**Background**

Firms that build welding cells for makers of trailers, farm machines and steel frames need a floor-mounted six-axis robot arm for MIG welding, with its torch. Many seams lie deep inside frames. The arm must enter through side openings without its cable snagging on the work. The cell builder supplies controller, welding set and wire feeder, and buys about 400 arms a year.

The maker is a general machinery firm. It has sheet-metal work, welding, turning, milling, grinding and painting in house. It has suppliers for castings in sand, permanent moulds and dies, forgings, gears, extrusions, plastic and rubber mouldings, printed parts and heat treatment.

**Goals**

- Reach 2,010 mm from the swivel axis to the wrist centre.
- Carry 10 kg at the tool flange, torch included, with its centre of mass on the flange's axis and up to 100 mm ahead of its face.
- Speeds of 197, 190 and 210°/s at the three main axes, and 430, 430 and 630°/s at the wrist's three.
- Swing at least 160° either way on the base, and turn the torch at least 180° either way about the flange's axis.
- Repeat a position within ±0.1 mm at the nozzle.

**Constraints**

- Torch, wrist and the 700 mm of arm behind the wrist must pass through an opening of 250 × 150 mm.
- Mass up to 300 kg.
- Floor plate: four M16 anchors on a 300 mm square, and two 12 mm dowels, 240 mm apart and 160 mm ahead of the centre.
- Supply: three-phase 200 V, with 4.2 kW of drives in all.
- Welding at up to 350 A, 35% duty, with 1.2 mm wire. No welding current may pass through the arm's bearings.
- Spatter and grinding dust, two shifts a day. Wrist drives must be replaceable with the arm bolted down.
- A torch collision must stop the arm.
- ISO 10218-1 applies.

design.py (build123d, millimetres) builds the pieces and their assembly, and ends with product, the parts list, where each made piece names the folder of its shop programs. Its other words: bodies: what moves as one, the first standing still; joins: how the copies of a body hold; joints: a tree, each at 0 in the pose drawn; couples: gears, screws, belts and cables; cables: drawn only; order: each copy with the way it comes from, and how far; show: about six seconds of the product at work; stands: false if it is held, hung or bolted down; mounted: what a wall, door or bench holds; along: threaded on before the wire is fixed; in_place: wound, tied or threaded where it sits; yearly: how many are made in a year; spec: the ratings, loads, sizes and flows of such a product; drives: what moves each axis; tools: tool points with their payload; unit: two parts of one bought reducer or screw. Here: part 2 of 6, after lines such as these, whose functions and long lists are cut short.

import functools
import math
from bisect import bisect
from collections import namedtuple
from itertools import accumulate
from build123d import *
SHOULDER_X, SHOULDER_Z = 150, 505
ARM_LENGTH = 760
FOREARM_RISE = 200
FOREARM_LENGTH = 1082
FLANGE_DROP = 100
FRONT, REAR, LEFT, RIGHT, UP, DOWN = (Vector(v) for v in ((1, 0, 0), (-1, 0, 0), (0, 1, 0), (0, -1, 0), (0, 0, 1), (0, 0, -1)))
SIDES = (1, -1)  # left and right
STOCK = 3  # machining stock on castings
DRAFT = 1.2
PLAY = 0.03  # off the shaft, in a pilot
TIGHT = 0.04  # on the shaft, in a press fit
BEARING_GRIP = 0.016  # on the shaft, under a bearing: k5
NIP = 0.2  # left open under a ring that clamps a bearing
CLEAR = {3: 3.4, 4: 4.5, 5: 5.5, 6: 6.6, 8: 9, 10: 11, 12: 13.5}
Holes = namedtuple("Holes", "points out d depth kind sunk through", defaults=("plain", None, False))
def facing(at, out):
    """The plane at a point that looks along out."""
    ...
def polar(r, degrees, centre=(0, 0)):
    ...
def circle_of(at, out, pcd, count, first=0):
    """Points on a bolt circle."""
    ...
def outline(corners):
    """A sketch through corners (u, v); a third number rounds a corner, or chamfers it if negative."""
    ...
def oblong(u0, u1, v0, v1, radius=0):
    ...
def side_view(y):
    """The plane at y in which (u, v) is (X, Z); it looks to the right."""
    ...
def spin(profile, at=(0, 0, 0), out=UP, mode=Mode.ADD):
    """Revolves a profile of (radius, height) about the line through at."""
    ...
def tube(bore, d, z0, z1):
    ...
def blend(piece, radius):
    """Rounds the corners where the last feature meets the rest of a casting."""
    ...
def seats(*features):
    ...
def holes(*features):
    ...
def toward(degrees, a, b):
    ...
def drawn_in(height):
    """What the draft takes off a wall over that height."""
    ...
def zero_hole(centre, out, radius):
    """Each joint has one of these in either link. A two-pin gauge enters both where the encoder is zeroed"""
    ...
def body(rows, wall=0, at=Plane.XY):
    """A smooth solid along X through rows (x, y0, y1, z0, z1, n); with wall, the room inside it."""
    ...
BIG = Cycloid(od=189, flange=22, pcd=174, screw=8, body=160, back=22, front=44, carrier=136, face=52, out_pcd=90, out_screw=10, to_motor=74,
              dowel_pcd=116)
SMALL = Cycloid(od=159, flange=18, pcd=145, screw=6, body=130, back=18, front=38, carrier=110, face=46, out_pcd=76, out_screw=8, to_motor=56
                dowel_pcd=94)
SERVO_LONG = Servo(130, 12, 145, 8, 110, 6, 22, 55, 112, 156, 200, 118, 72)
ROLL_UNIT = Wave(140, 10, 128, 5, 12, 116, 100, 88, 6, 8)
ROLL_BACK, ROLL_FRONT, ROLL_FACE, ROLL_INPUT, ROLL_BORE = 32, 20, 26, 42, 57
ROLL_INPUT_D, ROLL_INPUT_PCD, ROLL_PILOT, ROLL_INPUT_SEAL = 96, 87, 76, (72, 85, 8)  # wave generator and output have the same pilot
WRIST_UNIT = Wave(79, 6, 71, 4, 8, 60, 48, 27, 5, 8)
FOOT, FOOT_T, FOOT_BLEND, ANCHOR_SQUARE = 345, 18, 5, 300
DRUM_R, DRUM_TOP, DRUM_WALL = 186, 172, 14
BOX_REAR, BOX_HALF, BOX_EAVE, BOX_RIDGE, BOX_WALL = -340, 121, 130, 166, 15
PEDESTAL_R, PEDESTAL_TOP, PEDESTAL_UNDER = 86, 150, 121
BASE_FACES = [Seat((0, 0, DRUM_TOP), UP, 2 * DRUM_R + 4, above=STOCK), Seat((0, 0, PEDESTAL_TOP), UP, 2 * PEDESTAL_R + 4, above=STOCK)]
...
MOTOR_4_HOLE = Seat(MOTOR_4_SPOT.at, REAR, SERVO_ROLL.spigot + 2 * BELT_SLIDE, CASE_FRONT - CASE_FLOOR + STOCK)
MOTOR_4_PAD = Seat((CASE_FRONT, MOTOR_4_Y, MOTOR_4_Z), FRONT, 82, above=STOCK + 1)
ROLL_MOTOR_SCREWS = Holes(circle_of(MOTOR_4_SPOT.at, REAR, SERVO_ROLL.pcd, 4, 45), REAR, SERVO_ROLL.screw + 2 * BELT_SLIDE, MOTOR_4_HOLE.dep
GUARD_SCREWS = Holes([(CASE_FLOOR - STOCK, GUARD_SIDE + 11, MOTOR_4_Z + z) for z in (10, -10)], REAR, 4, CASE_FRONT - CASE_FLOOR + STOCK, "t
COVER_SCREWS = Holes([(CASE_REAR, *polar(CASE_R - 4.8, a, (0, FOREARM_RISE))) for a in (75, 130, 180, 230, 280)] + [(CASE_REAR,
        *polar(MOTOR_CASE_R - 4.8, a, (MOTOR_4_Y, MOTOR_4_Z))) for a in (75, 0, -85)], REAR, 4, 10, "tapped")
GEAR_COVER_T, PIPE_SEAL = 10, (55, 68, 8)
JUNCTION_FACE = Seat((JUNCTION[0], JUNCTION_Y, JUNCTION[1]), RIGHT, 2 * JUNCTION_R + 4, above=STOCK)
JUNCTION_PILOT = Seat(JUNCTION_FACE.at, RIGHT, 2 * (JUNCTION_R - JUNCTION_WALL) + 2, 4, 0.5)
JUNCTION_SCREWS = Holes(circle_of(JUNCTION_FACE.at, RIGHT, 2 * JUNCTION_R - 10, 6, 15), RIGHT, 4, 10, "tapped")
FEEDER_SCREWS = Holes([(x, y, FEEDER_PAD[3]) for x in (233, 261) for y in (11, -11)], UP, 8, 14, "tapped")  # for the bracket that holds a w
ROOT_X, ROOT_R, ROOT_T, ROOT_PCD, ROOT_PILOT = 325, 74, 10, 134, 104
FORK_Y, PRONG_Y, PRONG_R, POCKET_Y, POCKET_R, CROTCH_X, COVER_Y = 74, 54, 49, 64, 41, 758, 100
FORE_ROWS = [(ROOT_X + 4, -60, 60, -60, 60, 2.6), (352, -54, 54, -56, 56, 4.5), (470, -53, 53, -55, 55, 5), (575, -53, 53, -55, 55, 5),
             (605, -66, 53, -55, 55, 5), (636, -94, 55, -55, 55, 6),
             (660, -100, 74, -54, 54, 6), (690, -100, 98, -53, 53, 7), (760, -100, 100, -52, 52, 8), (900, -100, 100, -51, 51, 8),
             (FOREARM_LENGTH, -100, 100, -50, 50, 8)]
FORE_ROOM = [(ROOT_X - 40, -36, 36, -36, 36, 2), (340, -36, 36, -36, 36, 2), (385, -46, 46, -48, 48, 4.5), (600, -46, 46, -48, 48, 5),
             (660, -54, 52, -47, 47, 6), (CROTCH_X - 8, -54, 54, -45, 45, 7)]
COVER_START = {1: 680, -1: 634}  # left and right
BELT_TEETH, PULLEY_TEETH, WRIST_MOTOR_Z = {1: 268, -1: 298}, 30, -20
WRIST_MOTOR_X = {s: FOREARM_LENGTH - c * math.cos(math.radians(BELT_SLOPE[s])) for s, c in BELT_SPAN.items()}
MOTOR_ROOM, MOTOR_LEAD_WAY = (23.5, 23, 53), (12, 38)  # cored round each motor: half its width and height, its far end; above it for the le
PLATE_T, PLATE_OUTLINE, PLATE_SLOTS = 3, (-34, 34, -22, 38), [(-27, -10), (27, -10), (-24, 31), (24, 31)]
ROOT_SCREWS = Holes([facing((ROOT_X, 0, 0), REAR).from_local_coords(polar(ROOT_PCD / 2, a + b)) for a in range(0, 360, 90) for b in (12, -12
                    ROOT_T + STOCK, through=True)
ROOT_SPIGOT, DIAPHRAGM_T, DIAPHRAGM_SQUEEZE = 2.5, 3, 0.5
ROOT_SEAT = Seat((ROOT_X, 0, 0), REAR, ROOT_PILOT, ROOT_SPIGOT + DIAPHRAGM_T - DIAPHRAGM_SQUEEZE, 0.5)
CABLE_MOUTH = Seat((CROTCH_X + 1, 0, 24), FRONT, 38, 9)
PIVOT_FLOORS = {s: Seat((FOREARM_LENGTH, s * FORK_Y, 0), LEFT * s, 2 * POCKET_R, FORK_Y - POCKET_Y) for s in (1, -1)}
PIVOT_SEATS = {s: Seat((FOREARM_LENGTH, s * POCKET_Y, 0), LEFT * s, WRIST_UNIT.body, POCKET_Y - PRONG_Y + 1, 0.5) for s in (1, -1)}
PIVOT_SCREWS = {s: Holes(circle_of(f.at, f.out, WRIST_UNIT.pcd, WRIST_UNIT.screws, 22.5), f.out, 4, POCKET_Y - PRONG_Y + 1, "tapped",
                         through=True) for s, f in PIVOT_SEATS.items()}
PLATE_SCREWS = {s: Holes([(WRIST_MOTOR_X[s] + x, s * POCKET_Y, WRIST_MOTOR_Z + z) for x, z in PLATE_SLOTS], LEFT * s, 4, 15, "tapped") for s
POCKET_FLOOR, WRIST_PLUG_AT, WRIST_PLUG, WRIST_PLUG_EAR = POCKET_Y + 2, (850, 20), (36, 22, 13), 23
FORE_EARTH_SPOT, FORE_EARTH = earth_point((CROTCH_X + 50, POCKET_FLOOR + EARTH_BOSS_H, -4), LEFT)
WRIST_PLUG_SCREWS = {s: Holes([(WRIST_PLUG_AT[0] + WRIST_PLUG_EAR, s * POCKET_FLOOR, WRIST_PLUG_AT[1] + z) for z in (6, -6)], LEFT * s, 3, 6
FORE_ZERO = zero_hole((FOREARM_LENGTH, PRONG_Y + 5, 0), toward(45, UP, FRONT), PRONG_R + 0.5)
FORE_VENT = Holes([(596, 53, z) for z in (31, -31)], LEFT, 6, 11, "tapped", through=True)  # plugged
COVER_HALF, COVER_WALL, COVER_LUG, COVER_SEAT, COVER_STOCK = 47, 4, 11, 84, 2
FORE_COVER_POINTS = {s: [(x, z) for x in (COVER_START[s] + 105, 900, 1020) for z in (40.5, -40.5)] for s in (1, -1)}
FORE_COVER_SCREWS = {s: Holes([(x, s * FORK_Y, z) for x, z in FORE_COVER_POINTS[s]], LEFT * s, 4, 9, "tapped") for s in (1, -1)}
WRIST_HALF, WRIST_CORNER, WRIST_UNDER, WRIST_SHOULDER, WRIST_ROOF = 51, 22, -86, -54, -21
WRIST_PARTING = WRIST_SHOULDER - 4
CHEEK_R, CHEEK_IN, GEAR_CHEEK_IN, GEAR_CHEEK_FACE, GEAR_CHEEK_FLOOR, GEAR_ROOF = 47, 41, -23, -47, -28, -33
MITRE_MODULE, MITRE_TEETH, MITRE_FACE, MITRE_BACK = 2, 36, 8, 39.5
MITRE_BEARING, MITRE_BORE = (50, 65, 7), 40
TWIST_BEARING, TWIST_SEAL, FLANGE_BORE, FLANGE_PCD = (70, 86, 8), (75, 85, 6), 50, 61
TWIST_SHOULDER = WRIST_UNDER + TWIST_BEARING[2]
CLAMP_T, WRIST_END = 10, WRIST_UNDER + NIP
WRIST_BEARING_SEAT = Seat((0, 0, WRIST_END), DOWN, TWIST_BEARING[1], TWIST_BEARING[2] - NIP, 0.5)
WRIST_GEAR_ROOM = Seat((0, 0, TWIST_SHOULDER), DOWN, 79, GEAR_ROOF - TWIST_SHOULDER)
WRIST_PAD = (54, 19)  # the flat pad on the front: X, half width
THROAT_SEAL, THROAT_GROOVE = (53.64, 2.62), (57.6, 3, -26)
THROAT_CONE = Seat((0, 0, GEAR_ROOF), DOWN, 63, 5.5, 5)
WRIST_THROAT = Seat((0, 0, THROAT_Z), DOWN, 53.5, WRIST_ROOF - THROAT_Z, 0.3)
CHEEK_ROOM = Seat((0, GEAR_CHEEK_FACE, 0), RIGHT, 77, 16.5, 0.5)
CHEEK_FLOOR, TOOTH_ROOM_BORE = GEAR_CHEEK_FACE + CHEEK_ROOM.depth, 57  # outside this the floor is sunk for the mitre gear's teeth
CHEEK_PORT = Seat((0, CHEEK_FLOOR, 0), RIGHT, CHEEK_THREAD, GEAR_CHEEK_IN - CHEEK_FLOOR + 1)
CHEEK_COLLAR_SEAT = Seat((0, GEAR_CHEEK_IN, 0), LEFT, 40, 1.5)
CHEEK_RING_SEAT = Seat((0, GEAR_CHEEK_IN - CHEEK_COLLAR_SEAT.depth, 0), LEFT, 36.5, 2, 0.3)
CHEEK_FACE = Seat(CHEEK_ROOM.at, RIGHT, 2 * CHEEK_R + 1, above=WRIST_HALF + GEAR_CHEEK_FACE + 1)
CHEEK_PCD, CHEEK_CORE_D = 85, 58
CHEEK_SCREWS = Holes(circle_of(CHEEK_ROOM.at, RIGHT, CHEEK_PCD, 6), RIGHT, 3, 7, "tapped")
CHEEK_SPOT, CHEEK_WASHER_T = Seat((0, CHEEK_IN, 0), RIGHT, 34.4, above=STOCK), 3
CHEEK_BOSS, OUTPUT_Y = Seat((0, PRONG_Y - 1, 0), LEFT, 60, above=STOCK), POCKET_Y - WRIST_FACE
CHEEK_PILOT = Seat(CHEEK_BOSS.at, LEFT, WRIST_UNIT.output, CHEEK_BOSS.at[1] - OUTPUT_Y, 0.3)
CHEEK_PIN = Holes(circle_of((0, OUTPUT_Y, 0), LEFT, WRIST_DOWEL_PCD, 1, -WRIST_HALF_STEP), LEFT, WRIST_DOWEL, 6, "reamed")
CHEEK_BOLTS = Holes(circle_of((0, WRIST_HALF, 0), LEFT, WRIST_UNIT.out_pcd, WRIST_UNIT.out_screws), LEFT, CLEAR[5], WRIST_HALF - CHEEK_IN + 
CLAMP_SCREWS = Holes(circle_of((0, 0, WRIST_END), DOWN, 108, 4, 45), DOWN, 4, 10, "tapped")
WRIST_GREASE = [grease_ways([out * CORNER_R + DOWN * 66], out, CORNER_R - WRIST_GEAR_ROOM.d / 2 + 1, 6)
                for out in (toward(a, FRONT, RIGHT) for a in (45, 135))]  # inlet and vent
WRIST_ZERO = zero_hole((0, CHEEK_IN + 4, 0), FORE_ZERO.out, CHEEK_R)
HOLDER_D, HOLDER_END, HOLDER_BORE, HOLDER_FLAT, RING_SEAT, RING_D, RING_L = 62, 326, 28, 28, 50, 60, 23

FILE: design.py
NECK_D, NECK_TOP, NECK_KNEE, NECK_BEND, NECK_R, NECK_END = 16, 323, 470, 30, 60, 42
NECK_WAY, CONDUCTOR_D, INSULATION_D, CONDUCTOR_TOP, JACKET_TOP, JACKET_SHORT = 8, 13, 14.4, 341, 364, 4  # the neck's layers
NOZZLE_D, NOZZLE_L, DIFFUSER_L = 20, 68, 38
BLOCK_HALF, BLOCK_RIBS, BLOCK_SCREW_ZS = 15, (56, 66, 76), (268, 288)
BLOCK_SIDE = [(-HOLDER_FLAT, 240), (-34, 240), (-47, 256, 6), (-88, 256, 2), (-88, 322, 2), (-33.5, 322, 2), (-33.5, 300, 4.5), (-HOLDER_FLAT, 300)]

# ================================================================ castings: outside, cores, then the machined features
def earth_boss(face, mode=Mode.ADD):
    r, foot = EARTH_BOSS_D / 2, -EARTH_BOSS_H - 1
    spin([(0, foot), (r + 1, foot), (r, STOCK), (0, STOCK)], face.at, face.out, mode)


def box_gable(inset):
    half = BOX_HALF - inset
    return [(-half, inset, 4), (half, inset, 4), (half - 3, BOX_EAVE - inset + 2, 6), (0, BOX_RIDGE - inset + 2, 40), (3 - half, BOX_EAVE - inset + 2, 6)]


@functools.cache
def base_outside():
    with BuildPart() as foot_blend:
        r, toe, top, half = DRUM_R - 0.8, DRUM_R + FOOT_BLEND, FOOT_T + FOOT_BLEND, FOOT / 2 - 1.5
        spin([(0, 0), (toe, 0), (toe, FOOT_T - 0.2), (r, FOOT_T - 0.2, FOOT_BLEND), (r, top), (0, top)])
        extrude(oblong(-half, half, -half, half), 2 * top, mode=Mode.INTERSECT)
    with BuildPart() as base:
        spin([(0, -STOCK), (DRUM_R, -STOCK), (DRUM_R - 3.5, 160, 2), (DRUM_R - 6, 163), (DRUM_R - 6.3, DRUM_TOP + STOCK), (0, DRUM_TOP + STOCK)])
        extrude(Plane.XY.offset(-STOCK) * oblong(-FOOT / 2 + 0.5, FOOT / 2 - 0.5, -FOOT / 2 + 0.5, FOOT / 2 - 0.5), 200, taper=1, mode=Mode.INTERSECT)
        extrude(Plane.XY.offset(-STOCK) * oblong(-FOOT / 2, FOOT / 2, -FOOT / 2, FOOT / 2, 6), FOOT_T + STOCK, taper=1)
        extrude(Plane.YZ.offset(BOX_REAR - STOCK) * outline([(-BOX_HALF, -STOCK), (BOX_HALF, -STOCK), *box_gable(0)[2:]]), -BOX_REAR - 100)
        blend(base, 8)
        add(foot_blend.part)
        x0, x1, y0, y1, top = BOX_RIB
        for s in SIDES:
            extrude(Plane.XY.offset(top) * oblong(x0, x1, s * y0, s * y1, 9), BOX_EAVE - 2 - top, taper=-12)
        x0, x1, half, top = BASE_STOP_PAD
        extrude(Plane.XY.offset(top + STOCK) * oblong(x0, x1, -half, half, 8), -18, taper=-4)
    return base.part


@functools.cache
def base_cores():
    """The ring space with the connector box, and the hollow under the pedestal."""
    r, flat, top = DRUM_R - 5 - DRUM_WALL, FOOT / 2 - 3 - DRUM_WALL, DRUM_TOP + 40
    with BuildPart() as ring:
        spin([(0, PEDESTAL_TOP + STOCK), (PEDESTAL_R, PEDESTAL_TOP + STOCK), (PEDESTAL_R + 3, RING_FLOOR, 8), (r, RING_FLOOR, 8), (r, top), (0, top)])
        extrude(oblong(-flat, flat, -flat, flat), top + 10, mode=Mode.INTERSECT)
        extrude(Plane.YZ.offset(BOX_REAR - 40) * outline(box_gable(RING_FLOOR)), -BOX_REAR - 70)
        x, y, z = FLOOR_EARTH_SPOT.at
        half = EARTH_BOSS_D / 2
        extrude(Plane.YZ.offset(x + 1) * oblong(y - half - 2, y + half + 2, 0, z + half + 2, half), 24, mode=Mode.SUBTRACT)
        earth_boss(FLOOR_EARTH_SPOT, Mode.SUBTRACT)
    with BuildPart() as under:
        spin([(0, -40), (PEDESTAL_R - 14, -40), (PEDESTAL_R - 12, -STOCK), (PEDESTAL_R - 15, PEDESTAL_UNDER - STOCK, 10), (0, PEDESTAL_UNDER - STOCK)])
    return ring.part, under.part


def make_base():
    with BuildPart() as base:
        add(base_outside())
        add(base_cores(), mode=Mode.SUBTRACT)
        split(bisect_by=Plane.XY)
        split(bisect_by=Plane.YZ.offset(BOX_REAR))
        x0, x1, half, top = BASE_STOP_PAD
        extrude(Plane.XY.offset(top) * oblong(x0 - 2, x1 + 2, -half - 2, half + 2), STOCK, mode=Mode.SUBTRACT)
        seats(*BASE_FACES, BASE_PILOT, BASE_UNDER, *ANCHOR_SPOTS, FLOOR_EARTH_SPOT)
        face_groove(BASE_PILOT)
        holes(BASE_BOLTS, BASE_PINS, BASE_DRAIN, DRAIN_WAY, ANCHORS, BASE_DOWELS, BASE_ZERO, BASE_STOP, BOX_EARTH, PANEL_SCREWS, CLIP_SCREW, FLOOR_EARTH)
    return base.part


def wall_section(z, right, crown, left):
    with BuildSketch(Plane.XY.offset(z)) as sketch:
        with BuildLine():
            back = [(x - WALL_T, y) for x, y in (right, crown, left)]
            ThreePointArc(right, crown, left)
            Line(left, back[2])
            ThreePointArc(*back[::-1])
            Line(back[0], right)
        make_face()
    return sketch.sketch


def swivel_pad(z, more=0):
    half = SWIVEL_PAD / 2 + more
    return Pos(0, 0, z) * Rot(0, 0, MOTOR_1_TURN) * oblong(-half, half, -half, half, SWIVEL_PAD_R + more)


@functools.cache
def turret_outside():
    pad = MOTOR_PAD_D / 2
    with BuildPart() as turret:
        spin([(0, SKIRT_Z - STOCK), (SKIRT_R - 3, SKIRT_Z - STOCK), (SKIRT_R, SKIRT_Z + 8, 10), (SKIRT_R - 1, SKIRT_TOP, 8), (TUB_R, SKIRT_TOP + 12, 12),
              (RIM_R + 5.5, DECK_Z - 14, 500), (RIM_R, RIM_Z, 4), (RIM_R - 13, RIM_Z, 4), (RIM_R - 15, DECK_Z, 3), (0, DECK_Z)])
        loft([wall_section(*row) for row in WALL_ROWS])
        extrude(side_view(WEB_Y[1]) * outline(WEB_OUTLINE), WEB_Y[1] - WEB_Y[0])
        spin([(0, EAR_RIGHT - STOCK), (EAR_R, EAR_RIGHT - STOCK), (EAR_R - 1, EAR_LEFT - 2, 12), (pad + 3, EAR_LEFT - 1), (pad - 3, EAR_LEFT + STOCK),
              (0, EAR_LEFT + STOCK)], SHOULDER, LEFT)
        extrude(swivel_pad(DECK_Z - 2), SWIVEL_MOTOR + STOCK - DECK_Z + 2)
        blend(turret, 3)
        x0, x1, y, z0, z1 = TAB
        extrude(side_view(-100) * oblong(x0, x1, z0, z1, 6), -100 - y)
        extrude(Plane.XY.offset(z1 - 1) * oblong(*TAB_STEP[:3], -88, 8), TAB_STEP[3] - z1 + 1, taper=10)
        blend(turret, 3)
        x, y, z = BUFFER_AT
        extrude(Plane.YZ.offset(x) * outline([(WEB_Y[0] + 4, z - 30), (y - 16, z - 16, 8), (y - 16, z + 16, 8), (WEB_Y[0] + 4, z + 22)]), -BUFFER_LUG_T)
        blend(turret, 5)
        extrude(facing(BACK_BUFFER_AT, BACK_BUFFER_WAY) * oblong(-16, 16, -16, WEB_Y[0] + 4 - y, 6), -24)
        blend(turret, 3)
        for s in (1, -1):
            extrude(side_view(s * LUG_Y[0]) * outline([(LUG_X[0], DECK_Z - 4), (LUG_X[1], DECK_Z - 4), (LUG_X[1], LUG_TOP, 10), (LUG_X[0], LUG_TOP, 20)]),
                    -s * (LUG_Y[1] - LUG_Y[0] - 1))
            spin(tube(0, 32, LUG_Y[0] + 4, LUG_Y[1] + STOCK), (LUG_BOLT[0], 0, LUG_BOLT[1]), LEFT * s)
        for angle in (52, 76, 104, -150):  # upright ribs and pads on the tub
            with BuildSketch(Plane.XY.offset(SKIRT_TOP + 2)):
                with Locations(Pos(*polar(TUB_R - 5, angle)) * Rot(0, 0, angle)):
                    RectangleRounded(18, 20, 7)
            with BuildSketch(Plane.XY.offset(RIM_Z - 6)):
                with Locations(Pos(*polar(RIM_R - 2, angle)) * Rot(0, 0, angle)):
                    RectangleRounded(15, 18, 6)
            loft()
            blend(turret, 2)
        extrude(Plane.YZ.offset(RIM_R - 6) * oblong(-24, 24, 232, 256, 5), 17)  # pad for the zero mark
        blend(turret, 3)
        spin([(0, SKIRT_Z + 1), (SKIRT_LOBE_R, SKIRT_Z + 1, 9), (SKIRT_LOBE_R - 2, TAB[3] + 4), (0, TAB[3] + 4)], (*SKIRT_LOBE, 0))
        blend(turret, 3)
        earth_boss(DECK_EARTH_SPOT)
        side = [(172, 40), (188, 52), (207, 36), polar(DOG_R[0], DOG_SIDE), (*polar(DOG_R[1], DOG_SIDE), 6)]  # the dog, with a flared root
        extrude(Plane.XY.offset(SKIRT_Z + 1) * outline([*side, *[(u, -v, *rounded) for u, v, *rounded in side[::-1]]]), DOG_H, taper=DRAFT)
    return turret.part


@functools.cache
def turret_cores():
    """The hollow of the skirt with the reducer's seat, and the barrel's bore."""
    def bore(unit):
        return [(unit.body / 2 - STOCK, 0), (unit.body / 2 - STOCK, unit.back + 2 - STOCK, 3), (SERVO_LONG.spigot / 2 - STOCK, unit.back + 2 - STOCK),
                (SERVO_LONG.spigot / 2 - STOCK, unit.to_motor + 30), (0, unit.to_motor + 30)]
    under = DECK_Z - DECK_T
    with BuildPart() as skirt:
        spin([(0, SKIRT_Z - 40), (TUB_R - 12, SKIRT_Z - 40), (TUB_R - 12, SKIRT_TOP), (RIM_R - 10, under, 8), (SWIVEL_HUB_R - 2, under, 4),
              (SWIVEL_HUB_R, SWIVEL_SEAT - STOCK),
              (BIG.body / 2 - STOCK, SWIVEL_SEAT - STOCK), *[(r, SWIVEL_SEAT + z, *rounded) for r, z, *rounded in bore(BIG)[1:]]])
        for hole in HARNESS_HOLES:
            spin(tube(0, HARNESS_D - 2 * STOCK, -20, DECK_T + 30), hole.at)
    with BuildPart() as barrel:
        spin([(0, -90), (EAR_RECESS.d / 2 - STOCK, -90), (EAR_RECESS.d / 2 - STOCK, -STOCK, 3), (BIG.body / 2 - STOCK, -STOCK), *bore(BIG)[1:]], EAR_BORE.at,
             LEFT)
    return skirt.part, barrel.part


def make_turret():
    with BuildPart() as turret:
        add(turret_outside())
        add(turret_cores(), mode=Mode.SUBTRACT)
        extrude(swivel_pad(SWIVEL_MOTOR, 1), STOCK, mode=Mode.SUBTRACT)
        extrude(Plane.XY.offset(EYE_FLAT_Z) * oblong(SHOULDER_X - 40, SHOULDER_X + 40, EYE_FLAT_Y, EAR_LEFT), 2 * STOCK, mode=Mode.SUBTRACT)
        seats(*SWIVEL_FACES, SWIVEL_BORE, SWIVEL_SPIGOT, SWIVEL_MOUTH, *HARNESS_HOLES, *EAR_FACES, EAR_RECESS, EAR_BORE, EAR_SPIGOT, EAR_MOUTH, *LUG_FACES,
              DECK_EARTH_SPOT)
        holes(SWIVEL_SCREWS, SWIVEL_MOTOR_SCREWS, EAR_SCREWS, EAR_MOTOR_SCREWS, *LUG_SCREWS, *LUG_PINS, *BUFFER_HOLES, *SWIVEL_GREASE, *EAR_GREASE, DECK_EARTH,
              LOOP_CLAMP_HOLES, DECK_CLAMP_HOLE, EYE_THREAD, *TURRET_ZEROS)
    return turret.part


@functools.cache
def arm_outside():
    with BuildPart() as arm:
        add(body(ARM_ROWS, at=ALONG_ARM))
        spin([(0, ARM_FACE + STOCK), (EAR_R, ARM_FACE + STOCK), (EAR_R, ARM_FACE - 24, 16), (80, HUB_OUT - STOCK, 12), (0, HUB_OUT - STOCK)], out=LEFT)
        blend(arm, 8)
        spin([(0, ARM_TOP_FACE + STOCK), (TOP_R, ARM_TOP_FACE + STOCK), (TOP_R, TOP_OUT + 12, 12), (64, TOP_OUT - STOCK, 8), (0, TOP_OUT - STOCK)],
             (0, 0, ARM_LENGTH), LEFT)
        blend(arm, 8)
        w, h = HATCH[0] / 2, HATCH[1] / 2
        loft([side_view(-186) * oblong(-w - 12, w + 12, HATCH_Z - h - 10, HATCH_Z + h + 70, 16),
              side_view(HATCH_Y - STOCK) * oblong(-w, w, HATCH_Z - h, HATCH_Z + h, 8)])
        blend(arm, 8)
        extrude(side_view(ZERO_Y + STOCK) * oblong(*ZERO_LUG, 4), 24)
        extrude(side_view(ZERO_Y + STOCK) * oblong(*TAG_PAD, 4), 18)
        extrude(side_view(STOP_Y + STOCK) * oblong(*STOP_BLOCK, STOP_R), 36, taper=-1.5)
        blend(arm, 5)
    return arm.part


def arm_port(z, more=0):
    w, h = ARM_PORT[0] / 2 + more, ARM_PORT[1] / 2 + more
    return oblong(-w, w, z - h, z + h, ARM_PORT_R + more)


@functools.cache
def arm_cores():
    """The beam's hollow with its prints, and the wells of the two screw rings."""
    with BuildPart() as hollow:
        add(body(ARM_ROWS, ARM_WALL, ALONG_ARM))
        extrude(Plane.XY.offset(ARM_ROOM[0]) * oblong(-100, 100, -250, -50), ARM_ROOM[1] - ARM_ROOM[0], mode=Mode.INTERSECT)
        extrude(side_view(-170) * oblong(-HATCH_WINDOW[0] / 2, HATCH_WINDOW[0] / 2, HATCH_Z - HATCH_WINDOW[1] / 2, HATCH_Z + HATCH_WINDOW[1] / 2, 10), 85)
        for z, y in zip(ARM_PORTS, (-160, -136)):
            extrude(side_view(y) * arm_port(z), 80)
        for z in CORE_PLUG_ZS:
            spin(tube(0, CORE_PLUG_D - 2 * STOCK, -150, -90), (0, 0, z), LEFT)
    with BuildPart() as wells:
        for well in HUB_WELLS:
            spin([(0, STOCK - well.depth), (well.d / 2 - STOCK, STOCK - well.depth, 3), (well.d / 2 - STOCK, 40), (0, 40)], well.at, RIGHT)
    return hollow.part, *wells.solids()


def make_lower_arm():
    with BuildPart() as arm:
        add(arm_outside())
        add(arm_cores(), mode=Mode.SUBTRACT)
        for y, way, (x0, x1, z0, z1) in ((HATCH_Y, 1, (-60, 60, HATCH_Z - 60, HATCH_Z + 70)), (ZERO_Y, -1, ZERO_LUG), (ZERO_Y, -1, TAG_PAD),
                                         (STOP_Y, -1, STOP_BLOCK)):
            extrude(side_view(y) * oblong(x0 - 2, x1 + 2, z0 - 2, z1 + 2), way * STOCK, mode=Mode.SUBTRACT)
        seats(*HUB_FACES, *HUB_PILOTS, *CAP_FACES, *HUB_WELLS, *CORE_SPOTS, *CORE_HOLES, ARM_EARTH_SPOT)
        for pilot in HUB_PILOTS:
            face_groove(pilot)
        holes(*HUB_BOLTS, *HUB_PINS, *HUB_DRAINS, *CAP_SCREWS, HATCH_SCREWS, ZERO_SCREWS, TAG_SCREWS, STOP_SCREWS, ARM_VENT, ARM_EARTH, ARM_ZERO)
    return arm.part


def gear_case_outline(inset=0):
    """Round both pulleys of axis 4, in (Y, Z)."""
    big, small = CASE_R - inset, MOTOR_CASE_R - inset
    tube_at, motor_at = (0, FOREARM_RISE), (MOTOR_4_Y, MOTOR_4_Z)
    spread = math.degrees(math.acos((big - small) / ROLL_SPAN))
    with BuildSketch() as sketch:
        with BuildLine():
            a = ThreePointArc(*[polar(big, t - MOTOR_DIP, tube_at) for t in (spread, 180, -spread)])
            b = ThreePointArc(*[polar(small, t - MOTOR_DIP, motor_at) for t in (-spread, 0, spread)])
            Line(a @ 1, b @ 0)
            Line(b @ 1, a @ 0)
        make_face()
    return sketch.sketch


def beam_outline():
    """The slanting beam from the elbow's hub to the forearm's barrel, in (X, Z)."""
    foot = polar(ELBOW_R + 5, BEAM_SLOPE - 90)
    return [polar(ELBOW_R, -92), (*foot, 6), polar(300, BEAM_SLOPE, foot), (CASE_FRONT - 20, FOREARM_RISE), (CASE_REAR + 12, 150), (CASE_REAR + 12, 116), (54, 112, 16),
            (20, 88), (-20, 0)]

@functools.cache
def elbow_outside():
    with BuildPart() as housing:
        for y in (ELBOW_LEFT - 1, ELBOW_RIGHT):  # the pattern parts at Y = 0
            extrude(side_view(0) * outline(beam_outline()), abs(y), dir=LEFT * y, taper=DRAFT)
        fillet(housing.edges().filter_by(lambda e: e.length > 250 and abs(e.center().Y) > 1), 9)
        spin([(0, ELBOW_RIGHT), (ELBOW_R - 1 - drawn_in(ELBOW_RIGHT), ELBOW_RIGHT, 3), (ELBOW_R - 1, 0), (ELBOW_R - 1 - drawn_in(ELBOW_LEFT), ELBOW_LEFT - 2, 6),
              (86, ELBOW_LEFT - 0.5), (83, ELBOW_LEFT + STOCK), (0, ELBOW_LEFT + STOCK)], out=LEFT)
        extrude(Plane.YZ.offset(CASE_REAR - STOCK) * gear_case_outline(), CASE_FRONT - CASE_REAR + STOCK)
        spin([(0, CASE_FLOOR), (BARREL_R, CASE_FLOOR), (BARREL_R, NOSE_FLARE[0], 30), (NOSE_R, NOSE_FLARE[1], 30), (NOSE_R, ROLL_MOUTH + STOCK),
              (0, ROLL_MOUTH + STOCK)], ROLL_AT, FRONT)
        blend(housing, 3)
        spin(tube(0, MOTOR_4_PAD.d - 3, -2, STOCK), MOTOR_4_PAD.at, FRONT)
        centre = (JUNCTION[0], 0, JUNCTION[1])
        spin([(0, -20), (JUNCTION_R + drawn_in(JUNCTION_Y + 20), -20), (JUNCTION_R, JUNCTION_Y - STOCK), (0, JUNCTION_Y - STOCK)], centre, LEFT)
        blend(housing, 3)
        spin([(0, -SPOUT_L), (SPOUT_D / 2, -SPOUT_L, 16), (SPOUT_D / 2, 0, 2), (0, 0)], SPOUT_AT, SPOUT_WAY)
        blend(housing, 2)
        for at in SPOUT_SCREWS.points:
            spin([(0, -6), (7, -6), (6, 0), (0, 0)], at, SPOUT_BACK)
        spin([(0, -22), (WRIST_PORT_D / 2 + 10, -22), (WRIST_PORT_D / 2 + 9, 0, 2), (0, 0)], WRIST_HOLE.at, REAR)
        extrude(side_view(ELBOW_RIGHT + 4) * oblong(*STOP_LUG, 2), ELBOW_RIGHT + 4 - STOP_LUG_Y, taper=DRAFT)
        x0, x1, half, top = FEEDER_PAD
        extrude(Plane.XY.offset(top + STOCK) * oblong(x0, x1, -half, half, 8), -42, taper=-4)
        blend(housing, 8)
        spin([(0, -4), (BEAM_SPOT.d / 2, -4), (BEAM_SPOT.d / 2 - 3, STOCK), (0, STOCK)], BEAM_SPOT.at, LEFT)
    return housing.part


@functools.cache
def elbow_cores():
    """The forearm's barrel with the gear case, the junction drum with the beam's hollow, and the elbow's bore."""
    with BuildPart() as barrel:
        r, recess, rear = ROLL_UNIT.body / 2 - STOCK, ROLL_RECESS.d / 2 - STOCK, TUBE_BEARING[1] / 2 - STOCK
        spin([(0, CASE_REAR), (rear, CASE_REAR), (rear, 154), (BARREL_R - 10, 160), (BARREL_R - 10, 208), (r, 214), (r, ROLL_SEAT + STOCK),
              (recess, ROLL_SEAT + STOCK, 3), (recess, ROLL_MOUTH + 40), (0, ROLL_MOUTH + 40)], ROLL_AT, FRONT)
        extrude(Plane.YZ.offset(CASE_FLOOR - STOCK) * gear_case_outline(CASE_WALL), CASE_FLOOR - CASE_REAR + 40, dir=REAR)
        spin(tube(0, MOTOR_4_HOLE.d - 2 * STOCK, CASE_REAR, CASE_FRONT + 25), (0, MOTOR_4_Y, MOTOR_4_Z), FRONT)
    with BuildPart() as drum:
        centre, r = Vector(JUNCTION[0], 0, JUNCTION[1]), JUNCTION_R - JUNCTION_WALL - 1
        spin([(0, -30), (r, -30, 6), (r, JUNCTION_Y - 40), (0, JUNCTION_Y - 40)], centre, LEFT)
        spin([(0, CASE_REAR), (CASE_R + 2, CASE_REAR), (CASE_R + 2, CASE_FRONT - 1, 4), (BARREL_R - 1, CASE_FRONT - 1, 4), (BARREL_R - 1, NOSE_FLARE[0]),
              (NOSE_R - 1, NOSE_FLARE[1] + 2), (0, NOSE_FLARE[1] + 2)], ROLL_AT, FRONT, Mode.SUBTRACT)
        for post in POST_FACES:
            spin([(0, -STOCK), (POST_D / 2, -STOCK, 2), (POST_D / 2 + 2, -FRAME_Y), (0, -FRAME_Y)], post.at, LEFT, Mode.SUBTRACT)
        seat, depth = SPOUT_SEAT[0] / 2, SPOUT_SEAT[1]
        spin([(0, -2 * SPOUT_KNEE), (SPOUT_BORE / 2, -2 * SPOUT_KNEE, 14), (SPOUT_BORE / 2, -depth), (seat, -depth), (seat, 25), (0, 25)], SPOUT_AT, SPOUT_WAY)
        spin(tube(0, SPOUT_BORE - 2, 0, 70), SPOUT_AT - SPOUT_WAY * SPOUT_KNEE, -toward(SPOUT_ANGLE + SPOUT_TURN, FRONT, UP))
        extrude(side_view(ELBOW_LEFT - 1 - BEAM_WALL) * outline([(94, -32, 8), (224, 112, 4), (140, BEAM_ROOF), (54, 103, 8), (52, 80, 8), (90, 44, 30)]),
                ELBOW_LEFT - 1 - ELBOW_RIGHT - 2 * BEAM_WALL)
        spin(tube(0, LEAD_WAY_D, -6, (LEAD_WAY[1] - LEAD_WAY[0]).length), LEAD_WAY[0], (LEAD_WAY[1] - LEAD_WAY[0]).normalized())
        spin(tube(0, WRIST_PORT_D - 2 * STOCK, -BEAM_WALL - 1, 22), WRIST_HOLE.at, REAR)
        spin(tube(0, WRIST_PORT_D + 6, -48, -BEAM_WALL), WRIST_HOLE.at, REAR)
        for (x, z), d in ((LEAD_PORT, LEAD_PORT_D), (BEAM_BOSS, CORE_PLUG_D)):
            spin(tube(0, d - 2 * STOCK, 0, 55), (x, 0, z), LEFT)
    with BuildPart() as hub:
        r, seat, spigot = ELBOW_RECESS.d / 2 - STOCK, SMALL.body / 2 - STOCK, SERVO_LONG.spigot / 2 - STOCK
        spin([(0, -60), (r, -60), (r, -STOCK, 3), (seat, -STOCK), (seat, SMALL.back - 1, 3), (spigot, SMALL.back - 1), (spigot, SMALL.to_motor + 30),
              (0, SMALL.to_motor + 30)], ELBOW_BORE.at, LEFT)
    return barrel.part, drum.part, hub.part


def make_elbow_housing():
    with BuildPart() as housing:
        add(elbow_outside())
        add(elbow_cores(), mode=Mode.SUBTRACT)
        extrude(Plane.YZ.offset(CASE_REAR) * gear_case_outline(-1), -STOCK, mode=Mode.SUBTRACT)
        extrude(Plane.XY.offset(FEEDER_PAD[3]) * oblong(FEEDER_PAD[0] - 2, FEEDER_PAD[1] + 2, -30, 30), STOCK, mode=Mode.SUBTRACT)
        seats(ELBOW_RECESS, ELBOW_BORE, ELBOW_SPIGOT, ELBOW_PAD, ROLL_NOSE, ROLL_BEARING_SEAT, ROLL_RECESS, ROLL_SEAT_BORE, TUBE_BEARING_SPOT, TUBE_BEARING_SEAT,
              MOTOR_4_SPOT, MOTOR_4_HOLE, MOTOR_4_PAD, JUNCTION_FACE, JUNCTION_PILOT, *POST_FACES, BEAM_SPOT, BEAM_HOLE, ELBOW_MOUTH, LEAD_HOLE, WRIST_HOLE)
        holes(ELBOW_SCREWS, ELBOW_MOTOR_SCREWS, ROLL_SCREWS, NOSE_SCREWS, ROLL_MOTOR_SCREWS, GUARD_SCREWS, COVER_SCREWS, JUNCTION_SCREWS, FRAME_SCREWS, DRUM_EARTH,
              FEEDER_SCREWS, HOSE_HOLE, TUBE_RETAINER_SCREWS, SPOUT_SCREWS, *ELBOW_GREASE, ROLL_GREASE, *ELBOW_ZEROS)
    return housing.part


def belt_outline(side, half, start=0):
    """A prong's cover or pocket in (X, Z): round about the pivot, with a faceted rear end."""
    x = COVER_START[side] + start
    with BuildSketch() as sketch:
        with BuildLine():
            FilletPolyline((FOREARM_LENGTH, half), (x + 12, half), (x, half - 14), (x, 14 - half), (x + 12, -half), (FOREARM_LENGTH, -half), radius=6)
            ThreePointArc((FOREARM_LENGTH, -half), (FOREARM_LENGTH + half, 0), (FOREARM_LENGTH, half))
        make_face()
    return sketch.sketch


@functools.cache
def forearm_outside():
    with BuildPart() as forearm:
        add(body(FORE_ROWS))
        for s in (1, -1):
            split(bisect_by=facing((0, s * (FORK_Y + STOCK), 0), RIGHT * s))
        spin([(0, -FORK_Y - STOCK), (PRONG_R, -FORK_Y - STOCK), (PRONG_R + 2, 0), (PRONG_R, FORK_Y + STOCK), (0, FORK_Y + STOCK)], (FOREARM_LENGTH, 0, 0), LEFT)
        spin([(0, ROOT_X - STOCK), (ROOT_R, ROOT_X - STOCK), (ROOT_R, ROOT_X + ROOT_T + 2, 2), (0, ROOT_X + ROOT_T + 2)], out=FRONT)
        for way in (1, -1):  # the gap between the prongs widens up and down from the parting
            extrude(oblong(CROTCH_X, 1200, -PRONG_Y, PRONG_Y, 34), way * 70, taper=-DRAFT, mode=Mode.SUBTRACT)
        spin(tube(0, CABLE_MOUTH.d + 10, -4, 0), CABLE_MOUTH.at, FRONT)
    return forearm.part


@functools.cache
def forearm_cores():
    """The tube's hollow with the cable's mouth, and each prong's belt pocket with its motor window."""
    with BuildPart() as hollow:
        add(body(FORE_ROOM))
        spin(tube(0, CABLE_MOUTH.d, -20, 49), CABLE_MOUTH.at, FRONT)
        for s, x in WRIST_MOTOR_X.items():  # room for the far end of each motor
            spin([(0, 0), (MOTOR_ROOM[1], 0), (MOTOR_ROOM[1], MOTOR_ROOM[2], 4), (0, MOTOR_ROOM[2])], (x, 0, WRIST_MOTOR_Z), RIGHT * s)
    pockets = []
    for s in (1, -1):
        with BuildPart() as pocket:
            extrude(side_view(s * POCKET_FLOOR) * belt_outline(s, POCKET_R - 1, 7), -s * 45)
            for x, z in FORE_COVER_POINTS[s]:
                spin(tube(0, COVER_LUG + 1, POCKET_Y, FORK_Y + STOCK), (x, 0, z), LEFT * s, Mode.SUBTRACT)
            x, (w, h, _), (half, top) = WRIST_MOTOR_X[s], MOTOR_ROOM, MOTOR_LEAD_WAY
            extrude(side_view(s * 30) * oblong(x - w, x + w, WRIST_MOTOR_Z - h, WRIST_MOTOR_Z + h + 3, 3), -s * 50)
            extrude(side_view(s * 30) * oblong(x - half, x + half, WRIST_MOTOR_Z, top, 6), -s * 50)
            spin(tube(0, WRIST_UNIT.body - 2 * STOCK, PRONG_Y - 15, FORK_Y), (FOREARM_LENGTH, 0, 0), LEFT * s)
            if s > 0:
                earth_boss(FORE_EARTH_SPOT, Mode.SUBTRACT)
        pockets.append(pocket.part)
    return hollow.part, *pockets


def plate_pocket(side):
    """The milled floor under a wrist motor's plate: X from and to, Z from and to."""
    x0, x1, z0, z1 = PLATE_OUTLINE
    return WRIST_MOTOR_X[side] + x0 - 3, WRIST_MOTOR_X[side] + x1 + 3, WRIST_MOTOR_Z + z0 - 1.5, WRIST_MOTOR_Z + z1 + 1.5


def make_forearm():
    with BuildPart() as forearm:
        add(forearm_outside())
        add(forearm_cores(), mode=Mode.SUBTRACT)
        split(bisect_by=Plane.YZ.offset(ROOT_X))
        for s in (1, -1):
            extrude(side_view(s * FORK_Y) * oblong(500, 1200, -70, 70), -s * 2 * STOCK, mode=Mode.SUBTRACT)
            extrude(side_view(s * POCKET_Y) * oblong(*plate_pocket(s), 4.5), -s * 20, mode=Mode.SUBTRACT)
            seats(PIVOT_FLOORS[s], PIVOT_SEATS[s])
            holes(PIVOT_SCREWS[s], PLATE_SCREWS[s], FORE_COVER_SCREWS[s], WRIST_PLUG_SCREWS[s])
        spin(tube(ROOT_PCD - 11, 2 * ROOT_R + 4, ROOT_X + ROOT_T, ROOT_X + ROOT_T + 8), out=FRONT, mode=Mode.SUBTRACT)
        seats(ROOT_SEAT, FORE_EARTH_SPOT)
        holes(ROOT_SCREWS, FORE_EARTH, FORE_ZERO, FORE_VENT)
    return forearm.part


def cover_layers(side, *layers):
    return [side_view(side * y) * belt_outline(side, COVER_HALF - inset, start) for y, inset, start in layers]


def fore_cover_outside(side):
    """A crowned shell that lies on the side of the fork."""
    with BuildPart() as cover:
        loft(cover_layers(side, (FORK_Y - COVER_STOCK, -1, 0), (COVER_Y - 8, 1, 8), (COVER_Y - 2, 5, 18), (COVER_Y, 10, 28)), ruled=True)
    return cover.part


def fore_cover_core(side):
    """The room for the belt, less a lug for each screw."""
    with BuildPart() as room:
        loft(cover_layers(side, (FORK_Y - 3, 5, 6), (COVER_Y - 9, 6.5, 13), (COVER_Y - COVER_WALL, 11, 27)), ruled=True)
        for x, z in FORE_COVER_POINTS[side]:
            spin([(0, FORK_Y - 4), (COVER_LUG / 2, FORK_Y - 4), (COVER_LUG / 2 + 1, COVER_Y), (0, COVER_Y)], (x, 0, z), LEFT * side, Mode.SUBTRACT)
    return room.part


def fore_cover_holes(side):
    return Holes([(x, side * COVER_Y, z) for x, z in FORE_COVER_POINTS[side]], LEFT * side, CLEAR[4], COVER_Y - FORK_Y, sunk=(7.6, COVER_Y - COVER_SEAT),
                 through=True)


def fore_cover(side):
    with BuildPart() as cover:
        add(fore_cover_outside(side))
        add(fore_cover_core(side), mode=Mode.SUBTRACT)
        split(bisect_by=facing((0, side * FORK_Y, 0), LEFT * side))
        holes(fore_cover_holes(side))
    return cover.part


def make_left_cover():
    return fore_cover(1)


def make_right_cover():
    return fore_cover(-1)


@functools.cache
def wrist_outside():
    with BuildPart() as wrist:
        widest = Plane.XY.offset(WRIST_PARTING) * oblong(-WRIST_HALF, WRIST_HALF, -WRIST_HALF, WRIST_HALF, WRIST_CORNER)
        extrude(widest, WRIST_END - STOCK - WRIST_PARTING, taper=1)
        extrude(widest, WRIST_SHOULDER - WRIST_PARTING, taper=45)
        x, half = WRIST_PAD
        extrude(Plane.XY.offset(WRIST_PARTING) * oblong(0, x, -half, half, 3), WRIST_END - STOCK - WRIST_PARTING, taper=1)
        spin([(0, WRIST_SHOULDER - 2), (46.5, WRIST_SHOULDER - 2), (45.5, -31, 8), (34, WRIST_ROOF, 2), (0, WRIST_ROOF)])
        for inner, outer in ((CHEEK_IN - 2, WRIST_HALF), (GEAR_CHEEK_IN, -WRIST_HALF)):
            with BuildSketch(side_view(inner)):
                Circle(CHEEK_R)
                add(outline([polar(CHEEK_R - 0.5, -15), polar(CHEEK_R - 0.5, 195), (-28, WRIST_PARTING), (28, WRIST_PARTING)]))
            extrude(amount=inner - outer)
        spin(tube(0, CHEEK_BOSS.d - 3, -3, STOCK - 1), CHEEK_BOSS.at, LEFT)
    return wrist.part


@functools.cache
def wrist_cores():
    with BuildPart() as room:
        spin([(0, WRIST_UNDER - 30), (WRIST_GEAR_ROOM.d / 2 - STOCK, WRIST_UNDER - 30), (WRIST_GEAR_ROOM.d / 2 - STOCK, GEAR_ROOF - STOCK, 3),
              (WRIST_THROAT.d / 2 - 4, GEAR_ROOF - STOCK), (WRIST_THROAT.d / 2 - 4, WRIST_ROOF + 4), (0, WRIST_ROOF + 4)])
    with BuildPart() as cheek:
        spin(tube(0, CHEEK_CORE_D, STOCK - CHEEK_FLOOR, WRIST_HALF + 25), out=RIGHT)
    return room.part, cheek.part


def make_wrist_body():
    with BuildPart() as wrist:
        add(wrist_outside())
        add(wrist_cores(), mode=Mode.SUBTRACT)
        split(bisect_by=Plane.XY.offset(WRIST_END))
        seats(WRIST_BEARING_SEAT, WRIST_GEAR_ROOM, THROAT_CONE, WRIST_THROAT, CHEEK_FACE, CHEEK_ROOM, CHEEK_PORT, CHEEK_COLLAR_SEAT, CHEEK_RING_SEAT, CHEEK_SPOT,
              CHEEK_BOSS, CHEEK_PILOT)
        spin(tube(TOOTH_ROOM_BORE, CHEEK_ROOM.d, CHEEK_FLOOR, GEAR_CHEEK_FLOOR), out=LEFT, mode=Mode.SUBTRACT)
        d, width, z = THROAT_GROOVE
        spin(tube(0, d, z, z + width), mode=Mode.SUBTRACT)
        holes(CHEEK_SCREWS, CHEEK_BOLTS, CHEEK_PIN, CLAMP_SCREWS, *WRIST_GREASE[0], *WRIST_GREASE[1], WRIST_ZERO)
    return wrist.part


# ================================================================ turned pieces: profiles of (radius, height)
def turned(profile, *features):
    with BuildPart() as piece:
        spin(profile)
        holes(*features)
    return piece.part


def ring_of(z, out, pcd, count, d, depth, first=0, **how):
    return Holes(circle_of((0, 0, z), out, pcd, count, first), out, d, depth, **how)


def keyway(bore, width, depth, z0, z1):
    extrude(Plane.XY.offset(z0) * oblong(0, bore / 2 + depth, -width / 2, width / 2), z1 - z0, mode=Mode.SUBTRACT)


# Axis 4. Heights run rearward from the wave generator on the drive tube, and forward from the reducer's output on the roll flange. Tube and pipe
# Belt, pulleys, tube and wave generator put 0.0006 kg m2 on the motor, 14 times its rotor's; its peak torque stops them from full speed in 0.1 s.
TUBE_OD, TUBE_BORE, TUBE_FRONT = 64, 58, ROLL_SEAT - ROLL_INPUT
TUBE_SHOULDER = TUBE_FRONT - CASE_FLOOR - TUBE_BEARING_SEAT.depth
TUBE_GRIP = 0.01  # j5: the aluminium grows into the bearing's C3 clearance as it warms
TUBE_REAR, TUBE_SEAT, TUBE_FLANGE_T, TUBE_COLLAR_T = TUBE_SHOULDER + TUBE_BEARING[2], TUBE_BEARING[0] + TUBE_GRIP, 6, 5
TUBE_END_Z, TUBE_COLLAR_R, TUBE_PCD = TUBE_REAR + 3, 39.5, 66.5
ROLL_PILOT_R, TUBE_SEAL_FLOOR, TUBE_BOSS_END = (ROLL_PILOT - PLAY) / 2, PIPE_SEAL[2] - 1, 12
DRIVE_TUBE = [(PIPE_SEAL[1] / 2, -2, -0.6), (ROLL_PILOT_R, -2, -0.4), (ROLL_PILOT_R, 0), (ROLL_INPUT_D / 2, 0, -0.5), (ROLL_INPUT_D / 2, TUBE_FLANGE_T),
              (ROLL_PILOT / 2, TUBE_FLANGE_T), (ROLL_PILOT / 2, TUBE_BOSS_END), (TUBE_OD / 2, TUBE_BOSS_END), (TUBE_OD / 2, TUBE_SHOULDER - TUBE_COLLAR_T),
              (TUBE_COLLAR_R, TUBE_SHOULDER - TUBE_COLLAR_T), (TUBE_COLLAR_R, TUBE_SHOULDER), (TUBE_SEAT / 2, TUBE_SHOULDER), (TUBE_SEAT / 2, TUBE_END_Z, -0.6),
              (TUBE_BORE / 2, TUBE_END_Z, -0.5), (TUBE_BORE / 2, TUBE_SEAL_FLOOR), (PIPE_SEAL[1] / 2, TUBE_SEAL_FLOOR)]
TUBE_FRONT_HOLES = ring_of(0, DOWN, ROLL_INPUT_PCD, 6, CLEAR[4], TUBE_FLANGE_T, through=True)
TUBE_THREADS = ring_of(TUBE_END_Z, UP, TUBE_PCD, 6, 4, 10, 30, kind="tapped")
PIPE_D, PIPE_WALL, PIPE_END = PIPE_SEAL[0], 2.5, CASE_REAR - GEAR_COVER_T - 3
# The guide pipe is hardened where the two seals run, ground all along, and pressed into the roll flange. Its tapered end opens the seals' lips.
PIPE_L, PIPE_SEAT_L, PIPE_LEAD, PIPE_BORE = ROOT_X - PIPE_END, 26, (1.5, 6), PIPE_D - 2 * PIPE_WALL
GUIDE_PIPE = [(PIPE_BORE / 2, 0, -0.4), (PIPE_D / 2 - PIPE_LEAD[0], 0), (PIPE_D / 2, PIPE_LEAD[1]), (PIPE_D / 2, PIPE_L - PIPE_SEAT_L),
              ((PIPE_D + TIGHT) / 2, PIPE_L - PIPE_SEAT_L + 1), ((PIPE_D + TIGHT) / 2, PIPE_L, -0.6), (PIPE_BORE / 2, PIPE_L)]
ROOT_FACE, ROLL_HUB_R, ROLL_SHOULDER_R, GREASE_POCKET_R = ROOT_X - ROLL_OUT, (ROLL_BEARING[0] + BEARING_GRIP) / 2, NOSE_SEAL[0] / 2, 35
ROLL_RIM, ROOT_END, POCKET_END = ROLL_BEARING[2] + NOSE_RING_T + 1, ROOT_FACE + ROOT_SPIGOT, ROOT_FACE - PIPE_SEAT_L
ROLL_FLANGE = [(GREASE_POCKET_R, -2.5), (ROLL_PILOT_R, -2.5, -0.5), (ROLL_PILOT_R, 0), (ROLL_UNIT.output / 2, 0), (ROLL_UNIT.output / 2, NIP),
               (ROLL_HUB_R, NIP, -0.6), (ROLL_HUB_R, ROLL_BEARING[2]), (ROLL_SHOULDER_R - 0.5, ROLL_BEARING[2]), (ROLL_SHOULDER_R, ROLL_BEARING[2] + 1.5),
               (ROLL_SHOULDER_R, ROLL_RIM), (ROOT_R, ROLL_RIM, -1), (ROOT_R, ROOT_FACE, -1), (ROOT_PILOT / 2 - 2 * PLAY, ROOT_FACE),
               (ROOT_PILOT / 2 - 2 * PLAY, ROOT_END, -0.5), (PIPE_BORE / 2, ROOT_END, -1), (PIPE_BORE / 2, ROOT_FACE), (PIPE_D / 2, ROOT_FACE),
               (PIPE_D / 2, POCKET_END, -0.6), (GREASE_POCKET_R, POCKET_END)]
ROLL_FLANGE_HOLES = ring_of(ROOT_END, UP, ROLL_UNIT.out_pcd, ROLL_UNIT.out_screws, CLEAR[6], ROOT_END, 22.5, sunk=(11, ROOT_END - 11), through=True)
OUTLET_Z, OUTLET_R = (ROLL_RIM + ROOT_FACE) / 2, GREASE_POCKET_R - 2.5
ROLL_OUTLET = [Holes([(ROOT_R, 0, OUTLET_Z)], FRONT, 6, 9, "tapped"), Holes([(ROOT_R, 0, OUTLET_Z)], FRONT, 5, ROOT_R - OUTLET_R + 1),
               Holes([(OUTLET_R, 0, POCKET_END)], DOWN, 4, OUTLET_Z - POCKET_END)]
ROLL_FLANGE_THREADS = Holes([(p.Y, p.Z, ROOT_FACE) for p in ROOT_SCREWS.points], UP, 6, 11.5, "tapped")
RETAINER_T, RETAINER_PCD = 4, 112
RETAINER_THREADS = ring_of(NIP, DOWN, RETAINER_PCD, 12, 4, 9, 15, kind="tapped")
RETAINER_HOLES = ring_of(RETAINER_T, UP, RETAINER_PCD, 12, CLEAR[4], RETAINER_T, 15, sunk=(9.2, 0), through=True)
ROLL_FLANGE_ZERO = zero_hole((0, 0, ROOT_FACE - 8), REAR, ROOT_R)
NOSE_SEAL_FLOOR = NOSE_SEAL[2] + 0.5

NOSE_RING = [(NOSE_SEAL[1] / 2, 0, -0.6), (NOSE_R, 0, -0.3), (NOSE_R, NOSE_RING_T, -0.5), (ROLL_SHOULDER_R + 1, NOSE_RING_T, -0.3),
             (ROLL_SHOULDER_R + 1, NOSE_SEAL_FLOOR), (NOSE_SEAL[1] / 2, NOSE_SEAL_FLOOR)]
NOSE_RING_HOLES = ring_of(NOSE_RING_T, UP, NOSE_PCD, 12, CLEAR[4], NOSE_RING_T, 15, sunk=(7.6, 5), through=True)
LID_FLOOR = -3
LID = [(0, LID_FLOOR), (JUNCTION_PILOT.d / 2 - 0.05, LID_FLOOR, -0.5), (JUNCTION_PILOT.d / 2 - 0.05, 0), (JUNCTION_R, 0, -0.5), (JUNCTION_R, JUNCTION_LID - 3),
       (JUNCTION_R - 12, JUNCTION_LID + 2), (0, JUNCTION_LID + 2)]
LID_HOLES = ring_of(JUNCTION_LID + 2, UP, 2 * JUNCTION_R - 10, 6, CLEAR[4], JUNCTION_LID + 2, 15, sunk=(8, 7), through=True)


def make_drive_tube():
    return turned(DRIVE_TUBE, TUBE_FRONT_HOLES, TUBE_THREADS)


def make_roll_flange():
    return turned(ROLL_FLANGE, ROLL_FLANGE_HOLES, ROLL_FLANGE_THREADS, RETAINER_THREADS, ROLL_FLANGE_ZERO, *ROLL_OUTLET)


def make_nose_ring():
    return turned(NOSE_RING, NOSE_RING_HOLES)


def make_guide_pipe():
    return turned(GUIDE_PIPE)


def make_junction_lid():
    return turned(LID, LID_HOLES)


# Axis 6. Heights run from the wrist centre, where the cones of both gears have their apex. All of it
MITRE_R = MITRE_MODULE * MITRE_TEETH / 2
MITRE_TOE = 1 - MITRE_FACE / math.hypot(MITRE_R, MITRE_R)
MITRE_BACKLASH, SHIM_T = 0.015, 0.5  # off each gear's teeth
MITRE_KEY = (5, 12, 3, 2.3)  # width, length, depth in the hub and in the gear; retaining compound takes the play out of hub and key


def mitre_point(height, scale=1):
    """(radius, height) of the point so far above the pitch cone, on the heel's back cone or scaled toward the apex."""
    return scale * (MITRE_R + height / math.sqrt(2)), scale * (MITRE_R - height / math.sqrt(2))


def mitre_half_gap(height):
    """Half the width of a tooth gap at the heel: the involute of the back cone's spur gear, as an arc."""
    virtual = MITRE_R * math.sqrt(2)
    angle = math.radians(20) + math.pi * MITRE_MODULE / (4 * virtual)
    return math.pi * MITRE_MODULE / 4 + MITRE_BACKLASH / 2 + height * math.tan(angle) + height ** 2 / (2 * virtual * math.sin(math.radians(20)) * math.cos(angle) ** 3)


def mitre_gaps():
    def gap(scale):
        def at(height, side):
            r, z = mitre_point(height, scale)
            return r, side * scale * mitre_half_gap(height), z
        flanks = [Edge.make_three_point_arc(*[at(k * MITRE_MODULE, s) for k in (-1.25, 0, 1.2)]) for s in (1, -1)]
        return Wire([flanks[0], Edge.make_line(flanks[0] @ 1, flanks[1] @ 1), flanks[1], Edge.make_line(flanks[1] @ 0, flanks[0] @ 0)])
    one = Solid.make_loft([gap(MITRE_TOE - 0.02), gap(1.02)], ruled=True)
    with PolarLocations(0, MITRE_TEETH):
        add(one, mode=Mode.SUBTRACT)


MITRE_TOP = mitre_point(-1.6 * MITRE_MODULE, MITRE_TOE)
MITRE_CONES = [MITRE_TOP, mitre_point(MITRE_MODULE, MITRE_TOE), mitre_point(MITRE_MODULE), (2 * MITRE_R - MITRE_BACK, MITRE_BACK)]
MITRE_SHOULDER, MITRE_SEAT = 41, MITRE_BEARING[0] + BEARING_GRIP
MITRE_END = MITRE_SHOULDER + MITRE_BEARING[2]
MITRE_GEAR = [(MITRE_BORE / 2, MITRE_TOP[1], -0.5), *MITRE_CONES, (27, MITRE_BACK), (27, MITRE_SHOULDER), (MITRE_SEAT / 2, MITRE_SHOULDER),
              (MITRE_SEAT / 2, MITRE_END, -0.5), (MITRE_BORE / 2, MITRE_END, -0.8)]
RING_END, SLEEVE_D, SLEEVE_SEAT, FLANGE_D = 3 - TWIST_SHOULDER, 53, 42, TWIST_SEAL[0]
RING_SHOULDER = -TWIST_SHOULDER - SHIM_T
RING_WAIST = [(2 * MITRE_R - MITRE_BACK, 62), (FLANGE_D / 2, 67)]
RING_GEAR = [(SLEEVE_D / 2, MITRE_TOP[1], -0.5), *MITRE_CONES, *RING_WAIST, (FLANGE_D / 2, RING_SHOULDER), (TWIST_BEARING[0] / 2, RING_SHOULDER),
             (TWIST_BEARING[0] / 2, RING_END, -0.5),
             (FLANGE_BORE / 2, RING_END, -0.5), (FLANGE_BORE / 2, SLEEVE_SEAT), (SLEEVE_D / 2, SLEEVE_SEAT)]
RING_THREADS = ring_of(RING_END, UP, FLANGE_PCD, 4, 4, 9, kind="tapped")
SLEEVE_R, SLEEVE_TOP = (SLEEVE_D + TIGHT) / 2, 0.3 - WRIST_ROOF
CABLE_SLEEVE = [(FLANGE_BORE / 2, SLEEVE_TOP, -0.5), (SLEEVE_R - 0.5, SLEEVE_TOP), (SLEEVE_R, SLEEVE_TOP + 1.4), (SLEEVE_R, SLEEVE_SEAT, -0.5),
                (FLANGE_BORE / 2, SLEEVE_SEAT)]
TOOL_FLANGE = [(FLANGE_BORE / 2, RING_END + NIP, -0.5), (TWIST_BEARING[0] / 2, RING_END + NIP, -0.5), (TWIST_BEARING[0] / 2, -WRIST_UNDER),
               (FLANGE_D / 2, -WRIST_UNDER), (FLANGE_D / 2, FLANGE_DROP, -0.8), (FLANGE_BORE / 2, FLANGE_DROP, -0.8)]
FLANGE_HOLES = ring_of(FLANGE_DROP, UP, FLANGE_PCD, 4, CLEAR[4], FLANGE_DROP - RING_END, sunk=(8, 6.5), through=True)
FLANGE_THREADS = ring_of(FLANGE_DROP, UP, FLANGE_PCD, 4, 4, 9, 45, kind="tapped")
